**Hand-over after the visit to the genomics core lab**

They wash magnetic beads in microplates all day, by hand, and want a handheld 96-well plate magnetic separator: a block that draws the beads to the well floors and keeps them there while the liquid is pipetted off, or flicked out and blotted with everything upside down. It is used on benches, in hoods and in cold rooms, with nothing to plug in or charge.

**Plates (ANSI/SLAS, given).** Footprint 127.76 x 85.48 mm, height 14.35 mm. 96 wells at 9 mm pitch or 384 at 4.5 mm. Flanges 2.41, 6.10 or 7.62 mm high, each ±0.38 mm. Bodies above the flange are up to 124.5 mm long. On their usual plates the well floors sit 2.5 mm above the skirt's lower edge.

**What they ask**
- Beads down within a minute.
- Upside down, a pull of 8 N at the plate's middle lifts it less than 0.3 mm. That covers a hard flick of a filled plate.
- The inverted plate can be blotted on a flat pad, so nothing should stand above its top.
- Gloved fingers free the plate with no more than 12 N. Changing plate type takes no tools and no loose parts.
- No more than 120 mm wide, for one hand, and 200 mm long with everything open.
- Under 850 g without a plate.
- Somebody will lean on whatever holds the plate: 50 N, down or inward, without damage.
- 4 to 60 °C. Wiped with 70% ethanol or mild detergent, never soaked or autoclaved.

**Business.** About 800 a year. Factory cost should stay below €120.

**Who makes it.** We are a mid-sized laboratory equipment maker with sheet-metal, turning, milling, 3D-printing and assembly departments. Outside firms do our moulding, casting, stamping, plating, anodising, springs, rubber and magnets.

## Design

**What the plate asks for**

Three load cases matter. Upside down, 8 N pulls on the plate, so two holding points need 4 N each. A 50 N lean lands on whatever the finger touches. And the holding force must survive a change of flange height from 2.41 to 7.62 mm, a range of 5.2 mm.

**Getting a field under every well**

One large slab magnet is tempting, but beads move along a field gradient, and over the middle of a slab the field is nearly uniform. I put one magnet under each of the 96 wells, 12 x 8 at 9 mm. With 384 wells, four wells surround each magnet, their centres 2.25 x √2 = 3.2 mm from its axis. Its edge is at 3 mm, so beads gather in the corner nearest the magnet.

Every cent on a magnet is about a euro on the block, so the €120 aim settles on a stock 6 x 6 mm NdFeB disc, grade N42, usable to about 80 °C against the 60 °C asked. Neighbours have opposite poles up, and a ferritic steel sheet below closes their flux. Flux leaving a 6 mm pole spreads into the sheet through its rim: π x 6 x 1.5 = 28 mm², the same as the pole face. So 1.5 mm of 430 stainless carries no more than the magnet's own 1.3 T or so, below saturation.

Blind bores in the base would save a part, but leave no place for a continuous sheet under the magnets. Instead the sheet lies in a 1.7 mm pocket and a 3 mm aluminium carrier with 96 bores goes over it. Being non-magnetic, the carrier doesn't short the field. All magnets stand on the one sheet, so their tops differ only by their own length tolerance and the sheet's flatness. They rise 2.8 mm above the carrier. The well floors rest on them and the skirt hangs 0.3 mm clear.

**The block**

A steel base could be the flux path itself, but the base comes to about 163 cm³, which is 1.28 kg in steel. In aluminium 6061-T6 it is 440 g, and the mass limit decides it.

Eight lugs form a nest of 128.5 x 86.3 mm, about 0.4 mm clear on each side of the plate, with 30° lead-ins. The long sides stay open for fingers.

At 800 a year I mill the base from plate in two set-ups, with the nest, pocket and threads cut from one zero. A die-casting tool at an assumed €30,000 over two years adds €19 to each base, and the nest and threads would still need milling. The price of milling is that about 60% of the block becomes chips.

**Holding plates of three flange heights**

Simple spring arms at a fixed height lose: one that gives 4.5 N at 1 mm of deflection gives 28 N at 6.2 mm, which no gloved finger will like. Exchangeable arms are loose parts. So I use sliding clips whose height is set by a screw.

They belong on the short ends. From the plate's edge to the finger tab of an open clip I need about 22 mm. The 120 mm width leaves 17 mm on each long side; the 200 mm length leaves 36 mm at each end.

Each clip is 1 mm quarter-hard stainless 304 with a lengthwise slot. It lies on an acetal shoe, on top of a threaded post. A thumb screw passes through the slot into the post, and its shoulder fixes the squeeze of a small wave spring that presses the clip down through an acetal washer. The shoe sits 0.4 mm below the flange's top, so the shut clip bridges from the flange to the shoe's outer edge, the heel. The spring acts 4.3 mm from the heel and the flange edge is 10.9 mm from it. At 12 N/mm and 1.16 mm of squeeze the spring gives 13.9 N, so the flange gets 13.9 x 4.3 / 10.9 = 5.5 N. If the flange is 0.38 mm low at the same setting, it still gets 4.8 N.

A cone on the shoe stands in the slot when the clip is shut. Pulling the clip makes the slot's end climb the cone and lifts the lip to about 0.9 mm above the shoe, clear of the flange; pushed home, it drops with a click. The slot leaves 7.9 − 4 = 3.9 mm of travel. The lip overlaps the flange by 1.6 mm shut, 1.2 mm with the plate pushed to the far side, and clears it by at least 1.8 mm open.

**Setting the height and keeping it**

Thumb screw and post turn as one in an M10 x 1 thread, one millimetre a turn, from above and with the plate in place. The user screws down until the lip touches, then 0.4 of a turn more. The lowest setting, with the shoe on its saddle, suits a 1.9 mm flange. At 7.62 mm there is still 6.8 mm of post in the base. The slab is 10 mm with a 3.5 mm saddle, so the 12.5 mm post ends inside the base; forced down until the spring is solid, it stops only 0.1 mm short of the bench.

A lock nut would need a tool. A polyurethane pellet through the post rubs on the base's thread instead, with an estimated 30 N·mm. The plate turns the post back with only 5.5 x 1 / 2π = 0.9 N·mm. Two fork lugs, 18.6 mm apart, keep shoe and clip straight, so sliding the clip doesn't turn the post.

**Making and assembling**

Clips, backing sheet and slide washers are laser cut, which needs no tools; the clip gets a ground lip and one bend, which needs a trial because quarter-hard sheet springs back more. Posts and thumb screws are turned from stainless 303. The shoe is milled from 2 mm sheet: 1.3 mm of body and 0.7 mm of cone. Magnets, wave springs and M2.5 countersunk screws are bought.

The sheet goes into its pocket with epoxy, the carrier is bedded on it and screwed down, then the magnets are glued in with their polarity checked. No liquid can get underneath, but the pack can't be opened for repair. Each clip unit is built on its thumb screw: spring, washer, clip, shoe, post, pellet. With a reference plate in the nest, both units are screwed in.

**Check against the brief**

The model doesn't yet have the low heads and folding rings called for below: it still has the 7.5 mm heads.

- Plates: footprint, both well pitches and all three flanges fit; the shut lips are 124.6 mm apart for 124.5 mm bodies, which the clips push to the middle. Met. A plate whose floors sit more than 2.8 mm above its skirt would stand on the carrier, with a gap over the magnets.
- Beads down in a minute: to be tested.
- 8 N upside down: met by calculation. The lips let go at about 11 N, or 9.5 N with low flanges. A strongly off-centre flick loads one clip more; that clip then yields about 1 mm before its spring is solid.
- Blotting flat: missed. With a 2.41 mm flange the heads end 0.1 mm below the plate's top, but 0.2 mm above it once the clip is set for a flange at its upper limit. At 6.10 and 7.62 mm they stand 3.6 and 5.1 mm above it. Those plates need a folded pad between the heads, which are 135 mm apart. Before release the heads must therefore shrink from 7.5 mm to at most 7.5 − 5.1 − 0.4 = 2 mm high, the 0.4 being for a flange at its upper limit. At the 2.41 mm setting such heads lie below the tops of the fork lugs, and wider ones would stand in the plate's lead-in, so each needs a stiff ring that folds flat within the 2 mm. Its hinge, and where it lies when folded, have still to be worked out; whether gloved fingers can raise and turn it is to be tested.
- Opening force: 17 N of spring on two faces at a friction of 0.2 is 6.8 N, and about 9 N over the cone. To be tested.
- No tools, no loose parts: none in use, if the folding rings pass their test with gloves. If a clip unit is unscrewed for cleaning, its pellet lies loose in its hole. The 6 mm heads are small for gloves at an estimated 60 N·mm.
- Size: 106 mm wide against 120, about 173 mm long open against 200. Met.
- Mass: about 750 g against 850. Met.
- 50 N lean: met by the clips, shut or open, by calculation; not yet shown for their springs. Pressing the tab of a shut clip bends it over the heel with 50 x 7.2 = 360 N·mm, or 120 MPa in an 18 x 1 mm section. Open, the lever is 11.1 mm and the slot leaves 13.8 mm of width: 240 MPa. Ordinary 304 yields at about 210 and could take a slight set, so the clips are quarter-hard, which yields at about 500 MPa. Inward, the tab sees at most 50 x 5.5 = 275 N·mm. Pressing the tab down also rocks the clip until its wave spring is solid, at 1.9 mm of squeeze. From 1150 MPa at 17 N, that is up to 1150 x 1.9 x 12 / 17 = 1540 MPa. Whether the spring then takes a set must be worked out with its maker before release; if it does, the clip needs a stop that acts sooner. Whether the shoe's edge is marked, and whether the thumb head stands 50 N from the side, is to be tested.
- 4 to 60 °C and wiping: met by the choice of magnets, anodised aluminium, stainless and acetal; the polyurethane pellet's braking in the cold and after ethanol is to be tested. Heat sterilising would ruin the magnets.
- €120: not costed. Stock magnets, laser-cut sheet and the absence of moulds and dies serve it.

design.py (build123d, millimetres) builds the pieces and their assembly, and ends with product, the parts list, where each made piece names the folder of its shop programs. Its other words: bodies: what moves as one, the first standing still; joins: how the copies of a body hold; joints: a tree, each at 0 in the pose drawn; after: joints that move first; loose: taken away before the rest moves; flexible: thin and springy; stops: copies that meet at the end of a range; followers: pushed along until they touch; springs: their two ends; order: each copy with the way it comes from, and how far; show: about six seconds of the product at work; prop: only held or worked on; yearly: how many are made in a year; spec: the ratings, loads, sizes and flows of such a product; fills: oil, gas, sand, potting or vacuum in a vessel, not drawn.

FILE: design.py
from math import atan, degrees, radians, tan

from build123d import *


# Base
BASE_L, BASE_R, EDGE_R = 162, 7, 3
BASE_W = 106
BASE_T, FOOT_CHAMFER = 10, 1
NEST_L, NEST_W = 128.5, 86.3  # SBS nest, ANSI/SLAS 1
LUG_TOP, SADDLE_TOP = 23.5, 13.5
LUG_R, BREAK = 1, 0.3
LEAD_IN, LEAD_ANGLE = 2.8, 30
SIDE_LUG_X, SIDE_LUG_W = 46, 9
GUIDE_W, GUIDE_GAP = 6, 18.6
SIDE_LUG_L = (BASE_W - NEST_W) / 2 - EDGE_R  # the lugs end where the rounded edge begins
GUIDE_L = (BASE_L - NEST_L) / 2 - EDGE_R

# Magnet array: wells 96, ANSI/SLAS 4
PITCH, COLUMNS, ROWS = 9, 12, 8
MAGNET_D = 6
MAGNET_H, MAGNET_CHAMFER = 6, 0.2  # NdFeB N42, poles on the ends, neighbours opposed
BORE_D, BORE_MOUTH = 6.2, 6.8  # a glue gap round a magnet of 6 +-0.1; the mouth leads it in and holds a fillet of epoxy
CARRIER_L, CARRIER_W, CARRIER_T, CARRIER_CORNER = 127, 85, 3, 6
BACKING_L, BACKING_W, BACKING_T, BACKING_R, POCKET_PLAY = 110, 74, 1.5, 6, 0.5
POCKET_DEPTH = BACKING_T + 0.2  # the carrier seats on the base even over a thick sheet
SCREW_X, SCREW_PITCH = 59.5, 22
SCREW_D, SCREW_L, SCREW_HEAD, SCREW_CLEAR, SCREW_KEY = 2.5, 8, 5.6, 2.9, 1.5  # ISO 10642 M2.5
SCREW_CORE, SCREW_TAP, SCREW_DRILL = 2.05, 7, 8.2

# Microplate: SBS plate with wells 384, ANSI/SLAS 1 to 4
PLATE_L, PLATE_W, PLATE_R = 127.76, 85.48, 3.18
PLATE_H, FLANGE_H, WELL_RISE, WELL_FLOOR = 14.35, 2.41, 2.5, 0.8
BODY_L, BODY_W, BODY_CORNER, PLATE_WALL = 123, 80.7, 6, 1
WELL_D, FIELD_L, FIELD_W, FIELD_R = 3.7, 108.5, 72.5, 2.5
RIB_X, RIB_Y = 18, 31.5

# Clip: shut, it reaches 1.6 over the flange, 1.2 of that flat, and clears the longest standard plate body, 124.5
CLIP_W, CLIP_T, CLIP_BEND_R = 18, 1, 1
CLIP_IN, CLIP_OUT, BEVEL_L = 8.2, 11.5, 1.6
TAB_H, BEVEL_ANGLE, RAMP_L, RAMP_ANGLE = 6, 18, 0.4, 25
SLOT_L, SLOT_W, TRAVEL = 7.9, 4.4, 3.8
LIP_BOTTOM, LIP_TOP = RAMP_L * tan(radians(RAMP_ANGLE)), CLIP_T - BEVEL_L * tan(radians(BEVEL_ANGLE))

# Shoe: the clip rocks on its heel; its nose clicks into the slot, and lifts the opening lip 0.9
SHOE_W, SHOE_T, SHOE_TOE, HEEL, SHOE_R, SHOE_BORE = 18.2, 1.3, 6, 4.3, 0.5, 4.2
NOSE_X, NOSE_D, NOSE_H, NOSE_ANGLE = 4.1, 3.4, 0.7, 30
BITE = 0.4  # the shoe is set so far under the flange's top, which may be 0.38 higher or lower

# Wave washer, 12 N/mm: 14 N as drawn, of which 5.5 N press the flange; 17 N and 1150 MPa with the clip open
WAVE_D, WAVE_BORE, WAVE_GAP = 5.8, 4.4, 2.7  # the gap with the clip flat on its shoe; free 3.7, solid 1.8
WASHER_D, WASHER_BORE, WASHER_T = 7, 4.4, 1

# Thumb screw, seated in the height post: the two turn as one and set the clip's height from above
FLANGE_MAX = 8  # takes the flanges of ANSI/SLAS 3, from 2 up
POST_X, HEAD_D, HEAD_H, SCREW_CHAMFER = 70.5, 6, 7.5, 0.5
KNURL_TEETH, KNURL_DEPTH = 24, 0.2
SHANK_D, SEAT_D, SEAT_DEPTH = 4, 4.1, 2.5
STUD_D, STUD_PITCH, STUD_L, STUD_TAP, RELIEF_D, RELIEF_W = 3, 0.5, 5, 8.3, 2.3, 1.1  # M3
POST_D, POST_PITCH, POST_L, POST_CHAMFER = 10, 1, 12.5, 0.6  # M10 x 1; screwed right down, it stays inside the base
PELLET_D, PELLET_L, PELLET_HOLE, PELLET_DROP = 3, 10.5, 3.4, 10  # the hole leaves the squeezed pellet room to swell
SHANK_L = WAVE_GAP + WASHER_T + CLIP_T + SHOE_T + SEAT_DEPTH
SLOT_X = (SHANK_D - SLOT_L) / 2

# Levels: the wells rest on the magnets; each clip bridges from the flange to its shoe's heel, with the wave washer pressing between
CARRIER_TOP = BASE_T + CARRIER_T
MAGNET_Z = BASE_T - POCKET_DEPTH + BACKING_T
PLATE_Z = MAGNET_Z + MAGNET_H - WELL_RISE
FLANGE_Z = PLATE_Z + FLANGE_H
SHOE_Z = FLANGE_Z - BITE
POST_Z = SHOE_Z - SHOE_T
HEAD_Z = POST_Z - SEAT_DEPTH + SHANK_L
CLIP_SLOPE = BITE / (POST_X + HEEL - PLATE_L / 2)
CLIP_TILT = degrees(atan(CLIP_SLOPE))
WAVE_H = WAVE_GAP - HEEL * CLIP_SLOPE

MAGNETS = GridLocations(PITCH, PITCH, COLUMNS, ROWS).locations
SCREWS = GridLocations(2 * SCREW_X, SCREW_PITCH, 2, 3).locations
POSTS = GridLocations(2 * POST_X, 0, 2, 1).locations
FORKS = GridLocations(NEST_L + GUIDE_L, 0, 2, 1).locations
GUIDE_LUGS = GridLocations(NEST_L + GUIDE_L, GUIDE_GAP + GUIDE_W, 2, 2).locations
SIDE_LUGS = GridLocations(2 * SIDE_LUG_X, NEST_W + SIDE_LUG_L, 2, 2).locations
STANDING = (Align.CENTER, Align.CENTER, Align.MIN)
HANGING = (Align.CENTER, Align.CENTER, Align.MAX)


def make_base():
    with BuildPart() as base:
        with BuildSketch():
            RectangleRounded(BASE_L, BASE_W, BASE_R)
        extrude(amount=BASE_T)
        fillet(base.edges().group_by(Axis.Z)[-1], EDGE_R)
        chamfer(base.edges().group_by(Axis.Z)[0], FOOT_CHAMFER)
        # saddles under the clips
        with BuildSketch(Plane.XY.offset(BASE_T)), Locations(FORKS):
            RectangleRounded(GUIDE_L, GUIDE_GAP + 2 * GUIDE_W, LUG_R)
        extrude(amount=SADDLE_TOP - BASE_T)
        # lugs, with lead-ins toward the nest
        with BuildSketch(Plane.XY.offset(BASE_T)):
            with Locations(SIDE_LUGS):
                RectangleRounded(SIDE_LUG_W, SIDE_LUG_L, LUG_R)
            with Locations(GUIDE_LUGS):
                RectangleRounded(GUIDE_L, GUIDE_W, LUG_R)
        extrude(amount=LUG_TOP - BASE_T)
        chamfer(base.edges().group_by(Axis.Z)[-1], BREAK)
        with BuildSketch(Plane.XY.offset(LUG_TOP)):
            Rectangle(NEST_L + 2 * LEAD_IN, NEST_W + 2 * LEAD_IN)
        extrude(amount=SADDLE_TOP - LUG_TOP, taper=LEAD_ANGLE, mode=Mode.SUBTRACT)
        # pocket for the backing sheet
        with BuildSketch(Plane.XY.offset(BASE_T)):
            RectangleRounded(BACKING_L + POCKET_PLAY, BACKING_W + POCKET_PLAY, BACKING_R + POCKET_PLAY / 2)
        extrude(amount=-POCKET_DEPTH, mode=Mode.SUBTRACT)
        # tapped holes
        with Locations((0, 0, BASE_T)), Locations(SCREWS):
            Hole(SCREW_D / 2, SCREW_TAP)
            Hole(SCREW_CORE / 2, SCREW_DRILL)
        with Locations(POSTS):
            Hole(POST_D / 2)
    return base.part


def make_carrier():
    with BuildPart() as carrier:
        with BuildSketch() as outline:
            Rectangle(CARRIER_L, CARRIER_W)
            chamfer(outline.vertices(), CARRIER_CORNER)
        extrude(amount=CARRIER_T)
        with Locations((0, 0, CARRIER_T)), Locations(MAGNETS):
            CounterSinkHole(BORE_D / 2, BORE_MOUTH / 2, counter_sink_angle=90)
        with Locations((0, 0, CARRIER_T)), Locations(SCREWS):
            CounterSinkHole(SCREW_CLEAR / 2, SCREW_HEAD / 2, counter_sink_angle=90)
    return carrier.part


def make_backing_sheet():
    """Ferritic, so it closes the magnets' flux below; it also levels them."""
    with BuildPart() as sheet:
        with BuildSketch():
            RectangleRounded(BACKING_L, BACKING_W, BACKING_R)
        extrude(amount=BACKING_T)
    return sheet.part


def make_clip():
    """The origin is on the underside, where the screw stands when the clip is shut; the lip points to -x."""
    with BuildPart() as clip:
        with BuildSketch(Plane.XZ):
            with BuildLine():
                FilletPolyline((-CLIP_IN, 0), (CLIP_OUT, 0), (CLIP_OUT, TAB_H), radius=CLIP_BEND_R + CLIP_T)
                offset(amount=CLIP_T, side=Side.LEFT)
            make_face()
            # the lip: a bevel on top, a lead-in below
            with Locations((-CLIP_IN, 0)):
                Polygon((0, CLIP_T), (0, LIP_TOP), (BEVEL_L, CLIP_T), align=None, mode=Mode.SUBTRACT)
                Polygon((0, 0), (RAMP_L, 0), (0, LIP_BOTTOM), align=None, mode=Mode.SUBTRACT)
        extrude(amount=CLIP_W / 2, both=True)
        # the slot's ends stop the travel
        with BuildSketch(), Locations((SLOT_X, 0)):
            SlotOverall(SLOT_L, SLOT_W)
        extrude(amount=CLIP_T, mode=Mode.SUBTRACT)
    return clip.part


def make_shoe():
    """The clip's acetal seat, kept from turning by the fork. The origin is on the sliding face; the nose points to -x."""
    with BuildPart() as shoe:
        with BuildSketch():
            with Locations(((HEEL - SHOE_TOE) / 2, 0)):
                RectangleRounded(SHOE_TOE + HEEL, SHOE_W, SHOE_R)
            Circle(SHOE_BORE / 2, mode=Mode.SUBTRACT)
        extrude(amount=-SHOE_T)
        with Locations((-NOSE_X, 0, 0)):
            Cone(NOSE_D / 2, NOSE_D / 2 - NOSE_H / tan(radians(NOSE_ANGLE)), NOSE_H, align=STANDING)
    return shoe.part


def make_height_post():
    """Threaded outside; the shoe lies on its top face, and the thumb screw's shoulder on the floor of its seat."""
    with BuildPart() as post:
        Cylinder(POST_D / 2, POST_L, align=HANGING)
        chamfer(post.edges().filter_by(GeomType.CIRCLE), POST_CHAMFER)
        CounterBoreHole(STUD_D / 2, SEAT_D / 2, SEAT_DEPTH, STUD_TAP)
        Hole((STUD_D - STUD_PITCH) / 2, PELLET_DROP)
        # cross hole for the locking pellet
        with BuildSketch(Plane.XZ), Locations((0, -PELLET_DROP)):
            Circle(PELLET_HOLE / 2)
        extrude(amount=POST_D, both=True, mode=Mode.SUBTRACT)
    return post.part


def make_locking_pellet():
    """Polyurethane cord, 70 Shore A, at its free length: the base's thread squeezes it by a tenth, and it brakes the post with 30 N mm."""
    with BuildPart() as pellet:
        Cylinder(PELLET_D / 2, PELLET_L)
    return pellet.part


def make_thumb_screw():
    """A shoulder screw: its shank fixes the wave washer's squeeze."""
    with BuildPart() as screw:
        Cylinder(HEAD_D / 2, HEAD_H, align=STANDING)
        Cylinder(SHANK_D / 2, SHANK_L, align=HANGING)
        Cylinder(RELIEF_D / 2, SHANK_L + RELIEF_W, align=HANGING)
        with Locations((0, 0, -SHANK_L - RELIEF_W)):
            Cylinder(STUD_D / 2, STUD_L - RELIEF_W, align=HANGING)
        chamfer(screw.edges().group_by(Axis.Z)[-1], SCREW_CHAMFER)
        chamfer(screw.edges().group_by(Axis.Z)[0], SCREW_CHAMFER)
        # straight knurl
        with BuildSketch(), PolarLocations(HEAD_D / 2, KNURL_TEETH):
            RegularPolygon(KNURL_DEPTH, 4)
        extrude(amount=HEAD_H, mode=Mode.SUBTRACT)
    return screw.part


def make_wave_washer():
    with BuildPart() as washer:
        Cylinder(WAVE_D / 2, WAVE_H, align=STANDING)
        Hole(WAVE_BORE / 2)
    return washer.part


def make_slide_washer():
    with BuildPart() as washer:
        Cylinder(WASHER_D / 2, WASHER_T, align=STANDING)
        Hole(WASHER_BORE / 2)
    return washer.part


def make_magnet():
    with BuildPart() as magnet:
        Cylinder(MAGNET_D / 2, MAGNET_H, align=STANDING)
        chamfer(magnet.edges().filter_by(GeomType.CIRCLE), MAGNET_CHAMFER)
    return magnet.part


def make_carrier_screw():
    with BuildPart() as screw:
        Cone(SCREW_D / 2, SCREW_HEAD / 2, (SCREW_HEAD - SCREW_D) / 2, align=HANGING)
        Cylinder(SCREW_D / 2, SCREW_L, align=HANGING)
        with BuildSketch():
            RegularPolygon(SCREW_KEY / 2, 6, major_radius=False)
        extrude(amount=-0.75 * SCREW_KEY, mode=Mode.SUBTRACT)
    return screw.part


def make_microplate():
    with BuildPart() as plate:
        with BuildSketch():
            RectangleRounded(PLATE_L, PLATE_W, PLATE_R)
        extrude(amount=FLANGE_H)
        with BuildSketch() as body:
            Rectangle(BODY_L, BODY_W)
            chamfer(body.vertices().group_by(Axis.X)[0], BODY_CORNER)
            fillet(body.vertices().group_by(Axis.X)[-1], FIELD_R)
        extrude(amount=PLATE_H)
        extrude(offset(body.sketch, -PLATE_WALL, mode=Mode.PRIVATE), PLATE_H - PLATE_WALL, mode=Mode.SUBTRACT)
        # the field of wells, tied to the skirt by ribs
        with BuildSketch(Plane.XY.offset(WELL_RISE)):
            RectangleRounded(FIELD_L, FIELD_W, FIELD_R)
            with GridLocations(2 * RIB_X, 0, 2, 1):
                Rectangle(PLATE_WALL, BODY_W - PLATE_WALL)
            with GridLocations(0, 2 * RIB_Y, 1, 2):
                Rectangle(BODY_L - PLATE_WALL, PLATE_WALL)
        extrude(amount=PLATE_H - WELL_RISE)
        with BuildSketch(Plane.XY.offset(WELL_RISE + WELL_FLOOR)):
            with GridLocations(PITCH / 2, PITCH / 2, 2 * COLUMNS, 2 * ROWS):
                Circle(WELL_D / 2)
        extrude(amount=PLATE_H, mode=Mode.SUBTRACT)
    return plate.part


if __name__ == "__main__":
    post, pellet, shoe, clip = make_height_post(), make_locking_pellet(), make_shoe(), make_clip()
    slide_washer, wave_washer, thumb_screw = make_slide_washer(), make_wave_washer(), make_thumb_screw()
    magnet, screw = make_magnet(), make_carrier_screw()
    ends = [POSTS[0] * Rot(Z=180), POSTS[1]]
    on_heel = Pos(HEEL, 0, SHOE_Z) * Rot(Y=CLIP_TILT) * Pos(X=-HEEL)
    assembly = Compound(children=[
        Location((0, 0, 0)) * make_base(),  # Base-1
        Location((0, 0, BASE_T - POCKET_DEPTH)) * make_backing_sheet(),  # Backing sheet-1
        Location((0, 0, BASE_T)) * make_carrier(),  # Carrier-1
        *[Pos(Z=CARRIER_TOP) * place * screw for place in SCREWS],  # Carrier screw
        *[Pos(Z=MAGNET_Z) * place * magnet for place in MAGNETS],  # Magnet
        *[Pos(Z=POST_Z) * end * post for end in ends],  # Height post
        *[Pos(Z=POST_Z - PELLET_DROP) * end * Rot(X=90) * pellet for end in ends],  # Locking pellet
        *[Pos(Z=SHOE_Z) * end * shoe for end in ends],  # Shoe
        *[end * on_heel * clip for end in ends],  # Clip
        *[end * on_heel * Pos(Z=CLIP_T) * slide_washer for end in ends],  # Slide washer
        *[Pos(Z=HEAD_Z - WAVE_H) * end * wave_washer for end in ends],  # Wave washer
        *[Pos(Z=HEAD_Z) * end * thumb_screw for end in ends],  # Thumb screw
        Location((0, 0, PLATE_Z)) * make_microplate(),  # Microplate-1
    ])

UP, DOWN = [0, 0, 1], [0, 0, -1]
ENDS = [(1, "left", -1), (2, "right", 1)]
MAGNET_COPIES = [f"Magnet-{n + 1}" for n in range(len(MAGNETS))]
RISE = [SADDLE_TOP - POST_Z, POST_L]  # from the saddle until the post is out
POST_TURN = [360 * z / POST_PITCH for z in RISE]
TALL_TURN = 360 * (FLANGE_MAX - FLANGE_H) / POST_PITCH
ROCK = [0, 4]  # from the flange upward
PLATE_LIFT = 25
TAB = [POST_X + CLIP_OUT, 0, SHOE_Z + TAB_H - 2]
PLATE_SIDE = [0, -BODY_W / 2, PLATE_Z + PLATE_H - 4]
HEAD = [POST_X, HEAD_D / 2, HEAD_Z + HEAD_H - 2]
CLIP_FRICTION = ["Wave washer-2", ["Clip-2", "Slide washer-2"], ["Clip-2", "Shoe-2"], ["Clip-2", "Microplate-1"]]


def both(joint, value):
    return {f"{end} {joint}": value for _, end, _ in ENDS}


def end_joints(n, end, way):
    """Thumb screw and post set the height; the shoe rides up on the post, and the clip rocks and slides on the shoe."""
    at = [way * POST_X, 0, POST_Z]
    heel = [way * (POST_X + HEEL + 0.2), 0, SHOE_Z]  # just outside the edge that the clip rolls over
    return [
        {"name": f"{end} height", "type": "screw", "on": "frame", "moves": f"{end} post", "at": at, "axis": UP,
         "pitch": POST_PITCH, "range": POST_TURN, "after": {f"{end} slide": TRAVEL},
         "comes_out": True, "holds_by": [f"Locking pellet-{n}", "Base-1"]},
        {"name": f"{end} rise", "type": "slide", "on": "frame", "moves": f"{end} shoe", "at": at, "axis": UP,
         "range": RISE, "comes_out": True},
        {"name": f"{end} rock", "type": "hinge", "on": f"{end} shoe", "moves": f"{end} washer", "at": heel, "axis": [0, way, 0],
         "range": ROCK},
        {"name": f"{end} slide", "type": "slide", "on": f"{end} washer", "moves": f"{end} clip", "at": heel, "axis": [way, 0, -CLIP_SLOPE],
         "range": [0, TRAVEL], "holds_by": [f"Slide washer-{n}", f"Clip-{n}"]},
    ]


product = {
    "name": "Handheld magnetic bead separator for microplates",
    "yearly": 800,
    "pieces": {
        "Base": {"folder": "base", "material": "aluminium 6061-T6", "finish": "aluminium", "threads": [
            {"male": False, "d": POST_D, "pitch": POST_PITCH, "from": [x, 0, 0], "to": [x, 0, SADDLE_TOP]} for x in (-POST_X, POST_X)]},
        "Carrier": {"folder": "carrier", "material": "aluminium 6061-T6", "finish": "aluminium"},
        "Backing sheet": {"folder": "backing_sheet", "material": "stainless steel 430", "finish": "stainless steel"},
        "Clip": {"folder": "clip", "material": "stainless steel 304 quarter-hard", "finish": "stainless steel"},
        "Shoe": {"folder": "shoe", "material": "acetal (POM)", "finish": "white plastic"},
        "Slide washer": {"folder": "slide_washer", "material": "acetal (POM)", "finish": "black plastic"},
        "Height post": {"folder": "height_post", "material": "stainless steel 303", "finish": "stainless steel", "threads": [
            {"male": True, "d": POST_D, "pitch": POST_PITCH, "from": [0, 0, 0], "to": [0, 0, -POST_L]},
            {"male": False, "d": STUD_D, "pitch": STUD_PITCH, "from": [0, 0, -SEAT_DEPTH], "to": [0, 0, -STUD_TAP]}]},
        "Locking pellet": {"folder": "locking_pellet", "material": "rubber PU", "finish": "black rubber"},
        "Thumb screw": {"folder": "thumb_screw", "material": "stainless steel 303", "finish": "stainless steel", "threads": [
            {"male": True, "d": STUD_D, "pitch": STUD_PITCH, "from": [0, 0, -SHANK_L - RELIEF_W], "to": [0, 0, -SHANK_L - STUD_L]}]},
        "Wave washer": {"bought": "crest-to-crest wave spring 4.4 x 5.8 x 0.2, 9 turns of 2.5 waves, free height 3.7, 12 N/mm, 12 N at 2.7",
                        "material": "stainless spring steel 301", "finish": "stainless steel", "flexible": True},
        "Carrier screw": {"bought": "ISO10642 M2.5x8", "finish": "stainless steel"},
        "Magnet": {"bought": "MAGNET 6x6", "finish": "nickel"},
        "Microplate": {"bought": "384-well microplate", "material": "PS medical", "finish": "clear", "prop": True},
    },
    "bodies": {"frame": ["Base-1"], "plate": ["Microplate-1"], **{
        f"{end} {body}": [f"{piece}-{n}" for piece in pieces] for n, end, _ in ENDS for body, *pieces in
        [("post", "Height post", "Locking pellet", "Thumb screw", "Wave washer"), ("shoe", "Shoe"), ("washer", "Slide washer"), ("clip", "Clip")]}},
    "joins": [*[[copy, *seat] for copy in MAGNET_COPIES for seat in (["Carrier-1", "glue"], ["Backing sheet-1", "magnet"])],
              # the magnets' epoxy also fills the pocket round the sheet and beds the carrier, so that no liquid gets under it
              ["Backing sheet-1", "Base-1", "glue"], ["Carrier-1", "Base-1", "glue"],
              # threadlocker on stud and shank
              *[[f"Thumb screw-{n}", f"Height post-{n}", "glue"] for n, _, _ in ENDS]],
    "fills": [{"in": "Base-1", "of": "epoxy potting", "litres": 0.0013}],
    "joints": [*[joint for end in ENDS for joint in end_joints(*end)],
               {"name": "plate", "type": "slide", "on": "frame", "moves": "plate", "at": [0, 0, PLATE_Z], "axis": UP,
                "range": [0, PLATE_LIFT], "loose": True, "after": both("slide", TRAVEL)}],
    "followers": [{"joint": f"{end} {joint}", "between": [f"{piece}-{n}", f"{other}-{n}"], "toward": -1} for n, end, _ in ENDS
                  for joint, piece, other in [("rise", "Shoe", "Height post"), ("rock", "Clip", "Shoe")]],
    "stops": [{"joint": f"{end} {joint}", "at": at, "between": [f"{piece}-{n}", other]} for n, end, _ in ENDS
              for joint, at, piece, other in [("slide", 0, "Clip", f"Thumb screw-{n}"), ("slide", TRAVEL, "Clip", f"Thumb screw-{n}"),
                                              ("rise", RISE[0], "Shoe", "Base-1"), ("rock", 0, "Clip", "Microplate-1")]],
    "springs": [{"copy": f"Wave washer-{n}", "from": [f"{end} washer", [way * POST_X, 0, HEAD_Z - WAVE_H]],
                 "to": [f"{end} post", [way * POST_X, 0, HEAD_Z]]} for n, end, way in ENDS],
    "order": [
        {"put": ["Base-1"]},
        {"put": ["Backing sheet-1"], "from": UP, "travel": 20},
        {"put": ["Carrier-1"], "from": UP, "travel": 20},
        {"put": [f"Carrier screw-{n + 1}" for n in range(len(SCREWS))], "from": UP, "travel": 20},
        {"put": MAGNET_COPIES, "from": UP, "travel": 20},
        *[{"group": f"{end} clip", "steps": [
            {"put": [f"Thumb screw-{n}"]},
            *[{"put": [f"{piece}-{n}"], "from": DOWN, "travel": 20} for piece in ("Wave washer", "Slide washer", "Clip", "Shoe", "Height post")],
            {"put": [f"Locking pellet-{n}"], "from": [0, 1, 0], "travel": 15}]} for n, end, _ in ENDS],
        # a reference plate to set the clips by; the user's plates go in past the open clips
        {"put": ["Microplate-1"], "from": UP, "travel": 20},
        *[{"put": [f"@{end} clip"], "from": UP, "travel": 30} for _, end, _ in ENDS],
    ],
    "show": [
        {"move": both("slide", TRAVEL), "seconds": 0.8},
        {"move": {"plate": PLATE_LIFT}, "seconds": 1},
        {"move": both("height", TALL_TURN), "seconds": 1.2},
        {"move": both("height", 0), "seconds": 1.2},
        {"move": {"plate": 0}, "seconds": 1},
        {"move": both("slide", 0), "seconds": 0.8},
    ],
    "spec": {
        "size": [2 * (POST_X + CLIP_OUT), BASE_W, None], "grams": 750,
        "mates": [["Base-1", "SBS nest"], ["Carrier-1", "pitch 9"], ["Microplate-1", "SBS plate"], ["Microplate-1", "wells 384"]],
        "wetted": ["Microplate-1"], "meets": ["water", "ethanol"], "range_c": [4, 60],
        "loads": [{"on": f"Clip-{n}", "newtons": 5, "way": UP, "at": [way * PLATE_L / 2, 0, FLANGE_Z]} for n, _, way in ENDS]
        + [{"on": "Clip-2", "newtons": 50, "way": way, "at": TAB} for way in (DOWN, [-1, 0, 0])],
        "acts": [
            {"act": "pull clip open", "joint": "right slide", "from": 0, "to": TRAVEL, "grip": "Clip-2", "at": TAB, "hold": "Base-1",
             "by": CLIP_FRICTION, "curve": [[0, 0], [0.1, 6], [0.7, 6], [0.8, 8], [1.3, 9], [1.4, 6.5], [TRAVEL - 0.1, 6.5], [TRAVEL, 9]], "source": "worked"},
            {"act": "plate in nest", "joint": "plate", "from": PLATE_LIFT, "to": 0, "grip": "Microplate-1", "at": PLATE_SIDE, "hold": "Base-1",
             "by": [["Microplate-1", "Base-1"]], "curve": [[PLATE_LIFT, -0.6], [0.2, -0.6], [0, 0]], "source": "worked"},
            {"act": "set clip height with the thumb screw", "joint": "right height", "from": 0, "to": TALL_TURN, "grip": "Thumb screw-2", "at": HEAD, "hold": "Base-1",
             "by": [["Locking pellet-2", "Base-1"], ["Height post-2", "Shoe-2"], "Wave washer-2"], "curve": [[0, 0], [5, 60], [20, 50], [TALL_TURN, 50]], "source": "worked"},
            {"act": "push clip shut", "joint": "right slide", "from": TRAVEL, "to": 0, "grip": "Clip-2", "at": TAB, "hold": "Base-1",
             "by": CLIP_FRICTION, "curve": [[TRAVEL, 0], [TRAVEL - 0.1, 6.5], [1.4, 6], [1.3, 2], [0.8, 2], [0.7, 6.5], [0.1, 6.5], [0, 9]], "source": "worked"},
            {"act": "lift", "mate": "bench", "grip": "Base-1", "at": [0, -BASE_W / 2, BASE_T / 2],
             "by": ["weight"], "curve": [[0, 0], [1, 8], [150, 8]], "from": 0, "to": 150, "source": "worked"},
            {"act": "lift plate out", "joint": "plate", "from": 0, "to": PLATE_LIFT, "grip": "Microplate-1", "at": PLATE_SIDE, "hold": "Base-1",
             "by": [["Microplate-1", "Base-1"]], "curve": [[0, 0], [0.2, 0.6], [PLATE_LIFT, 0.6]], "source": "worked"},
        ],
    },
}
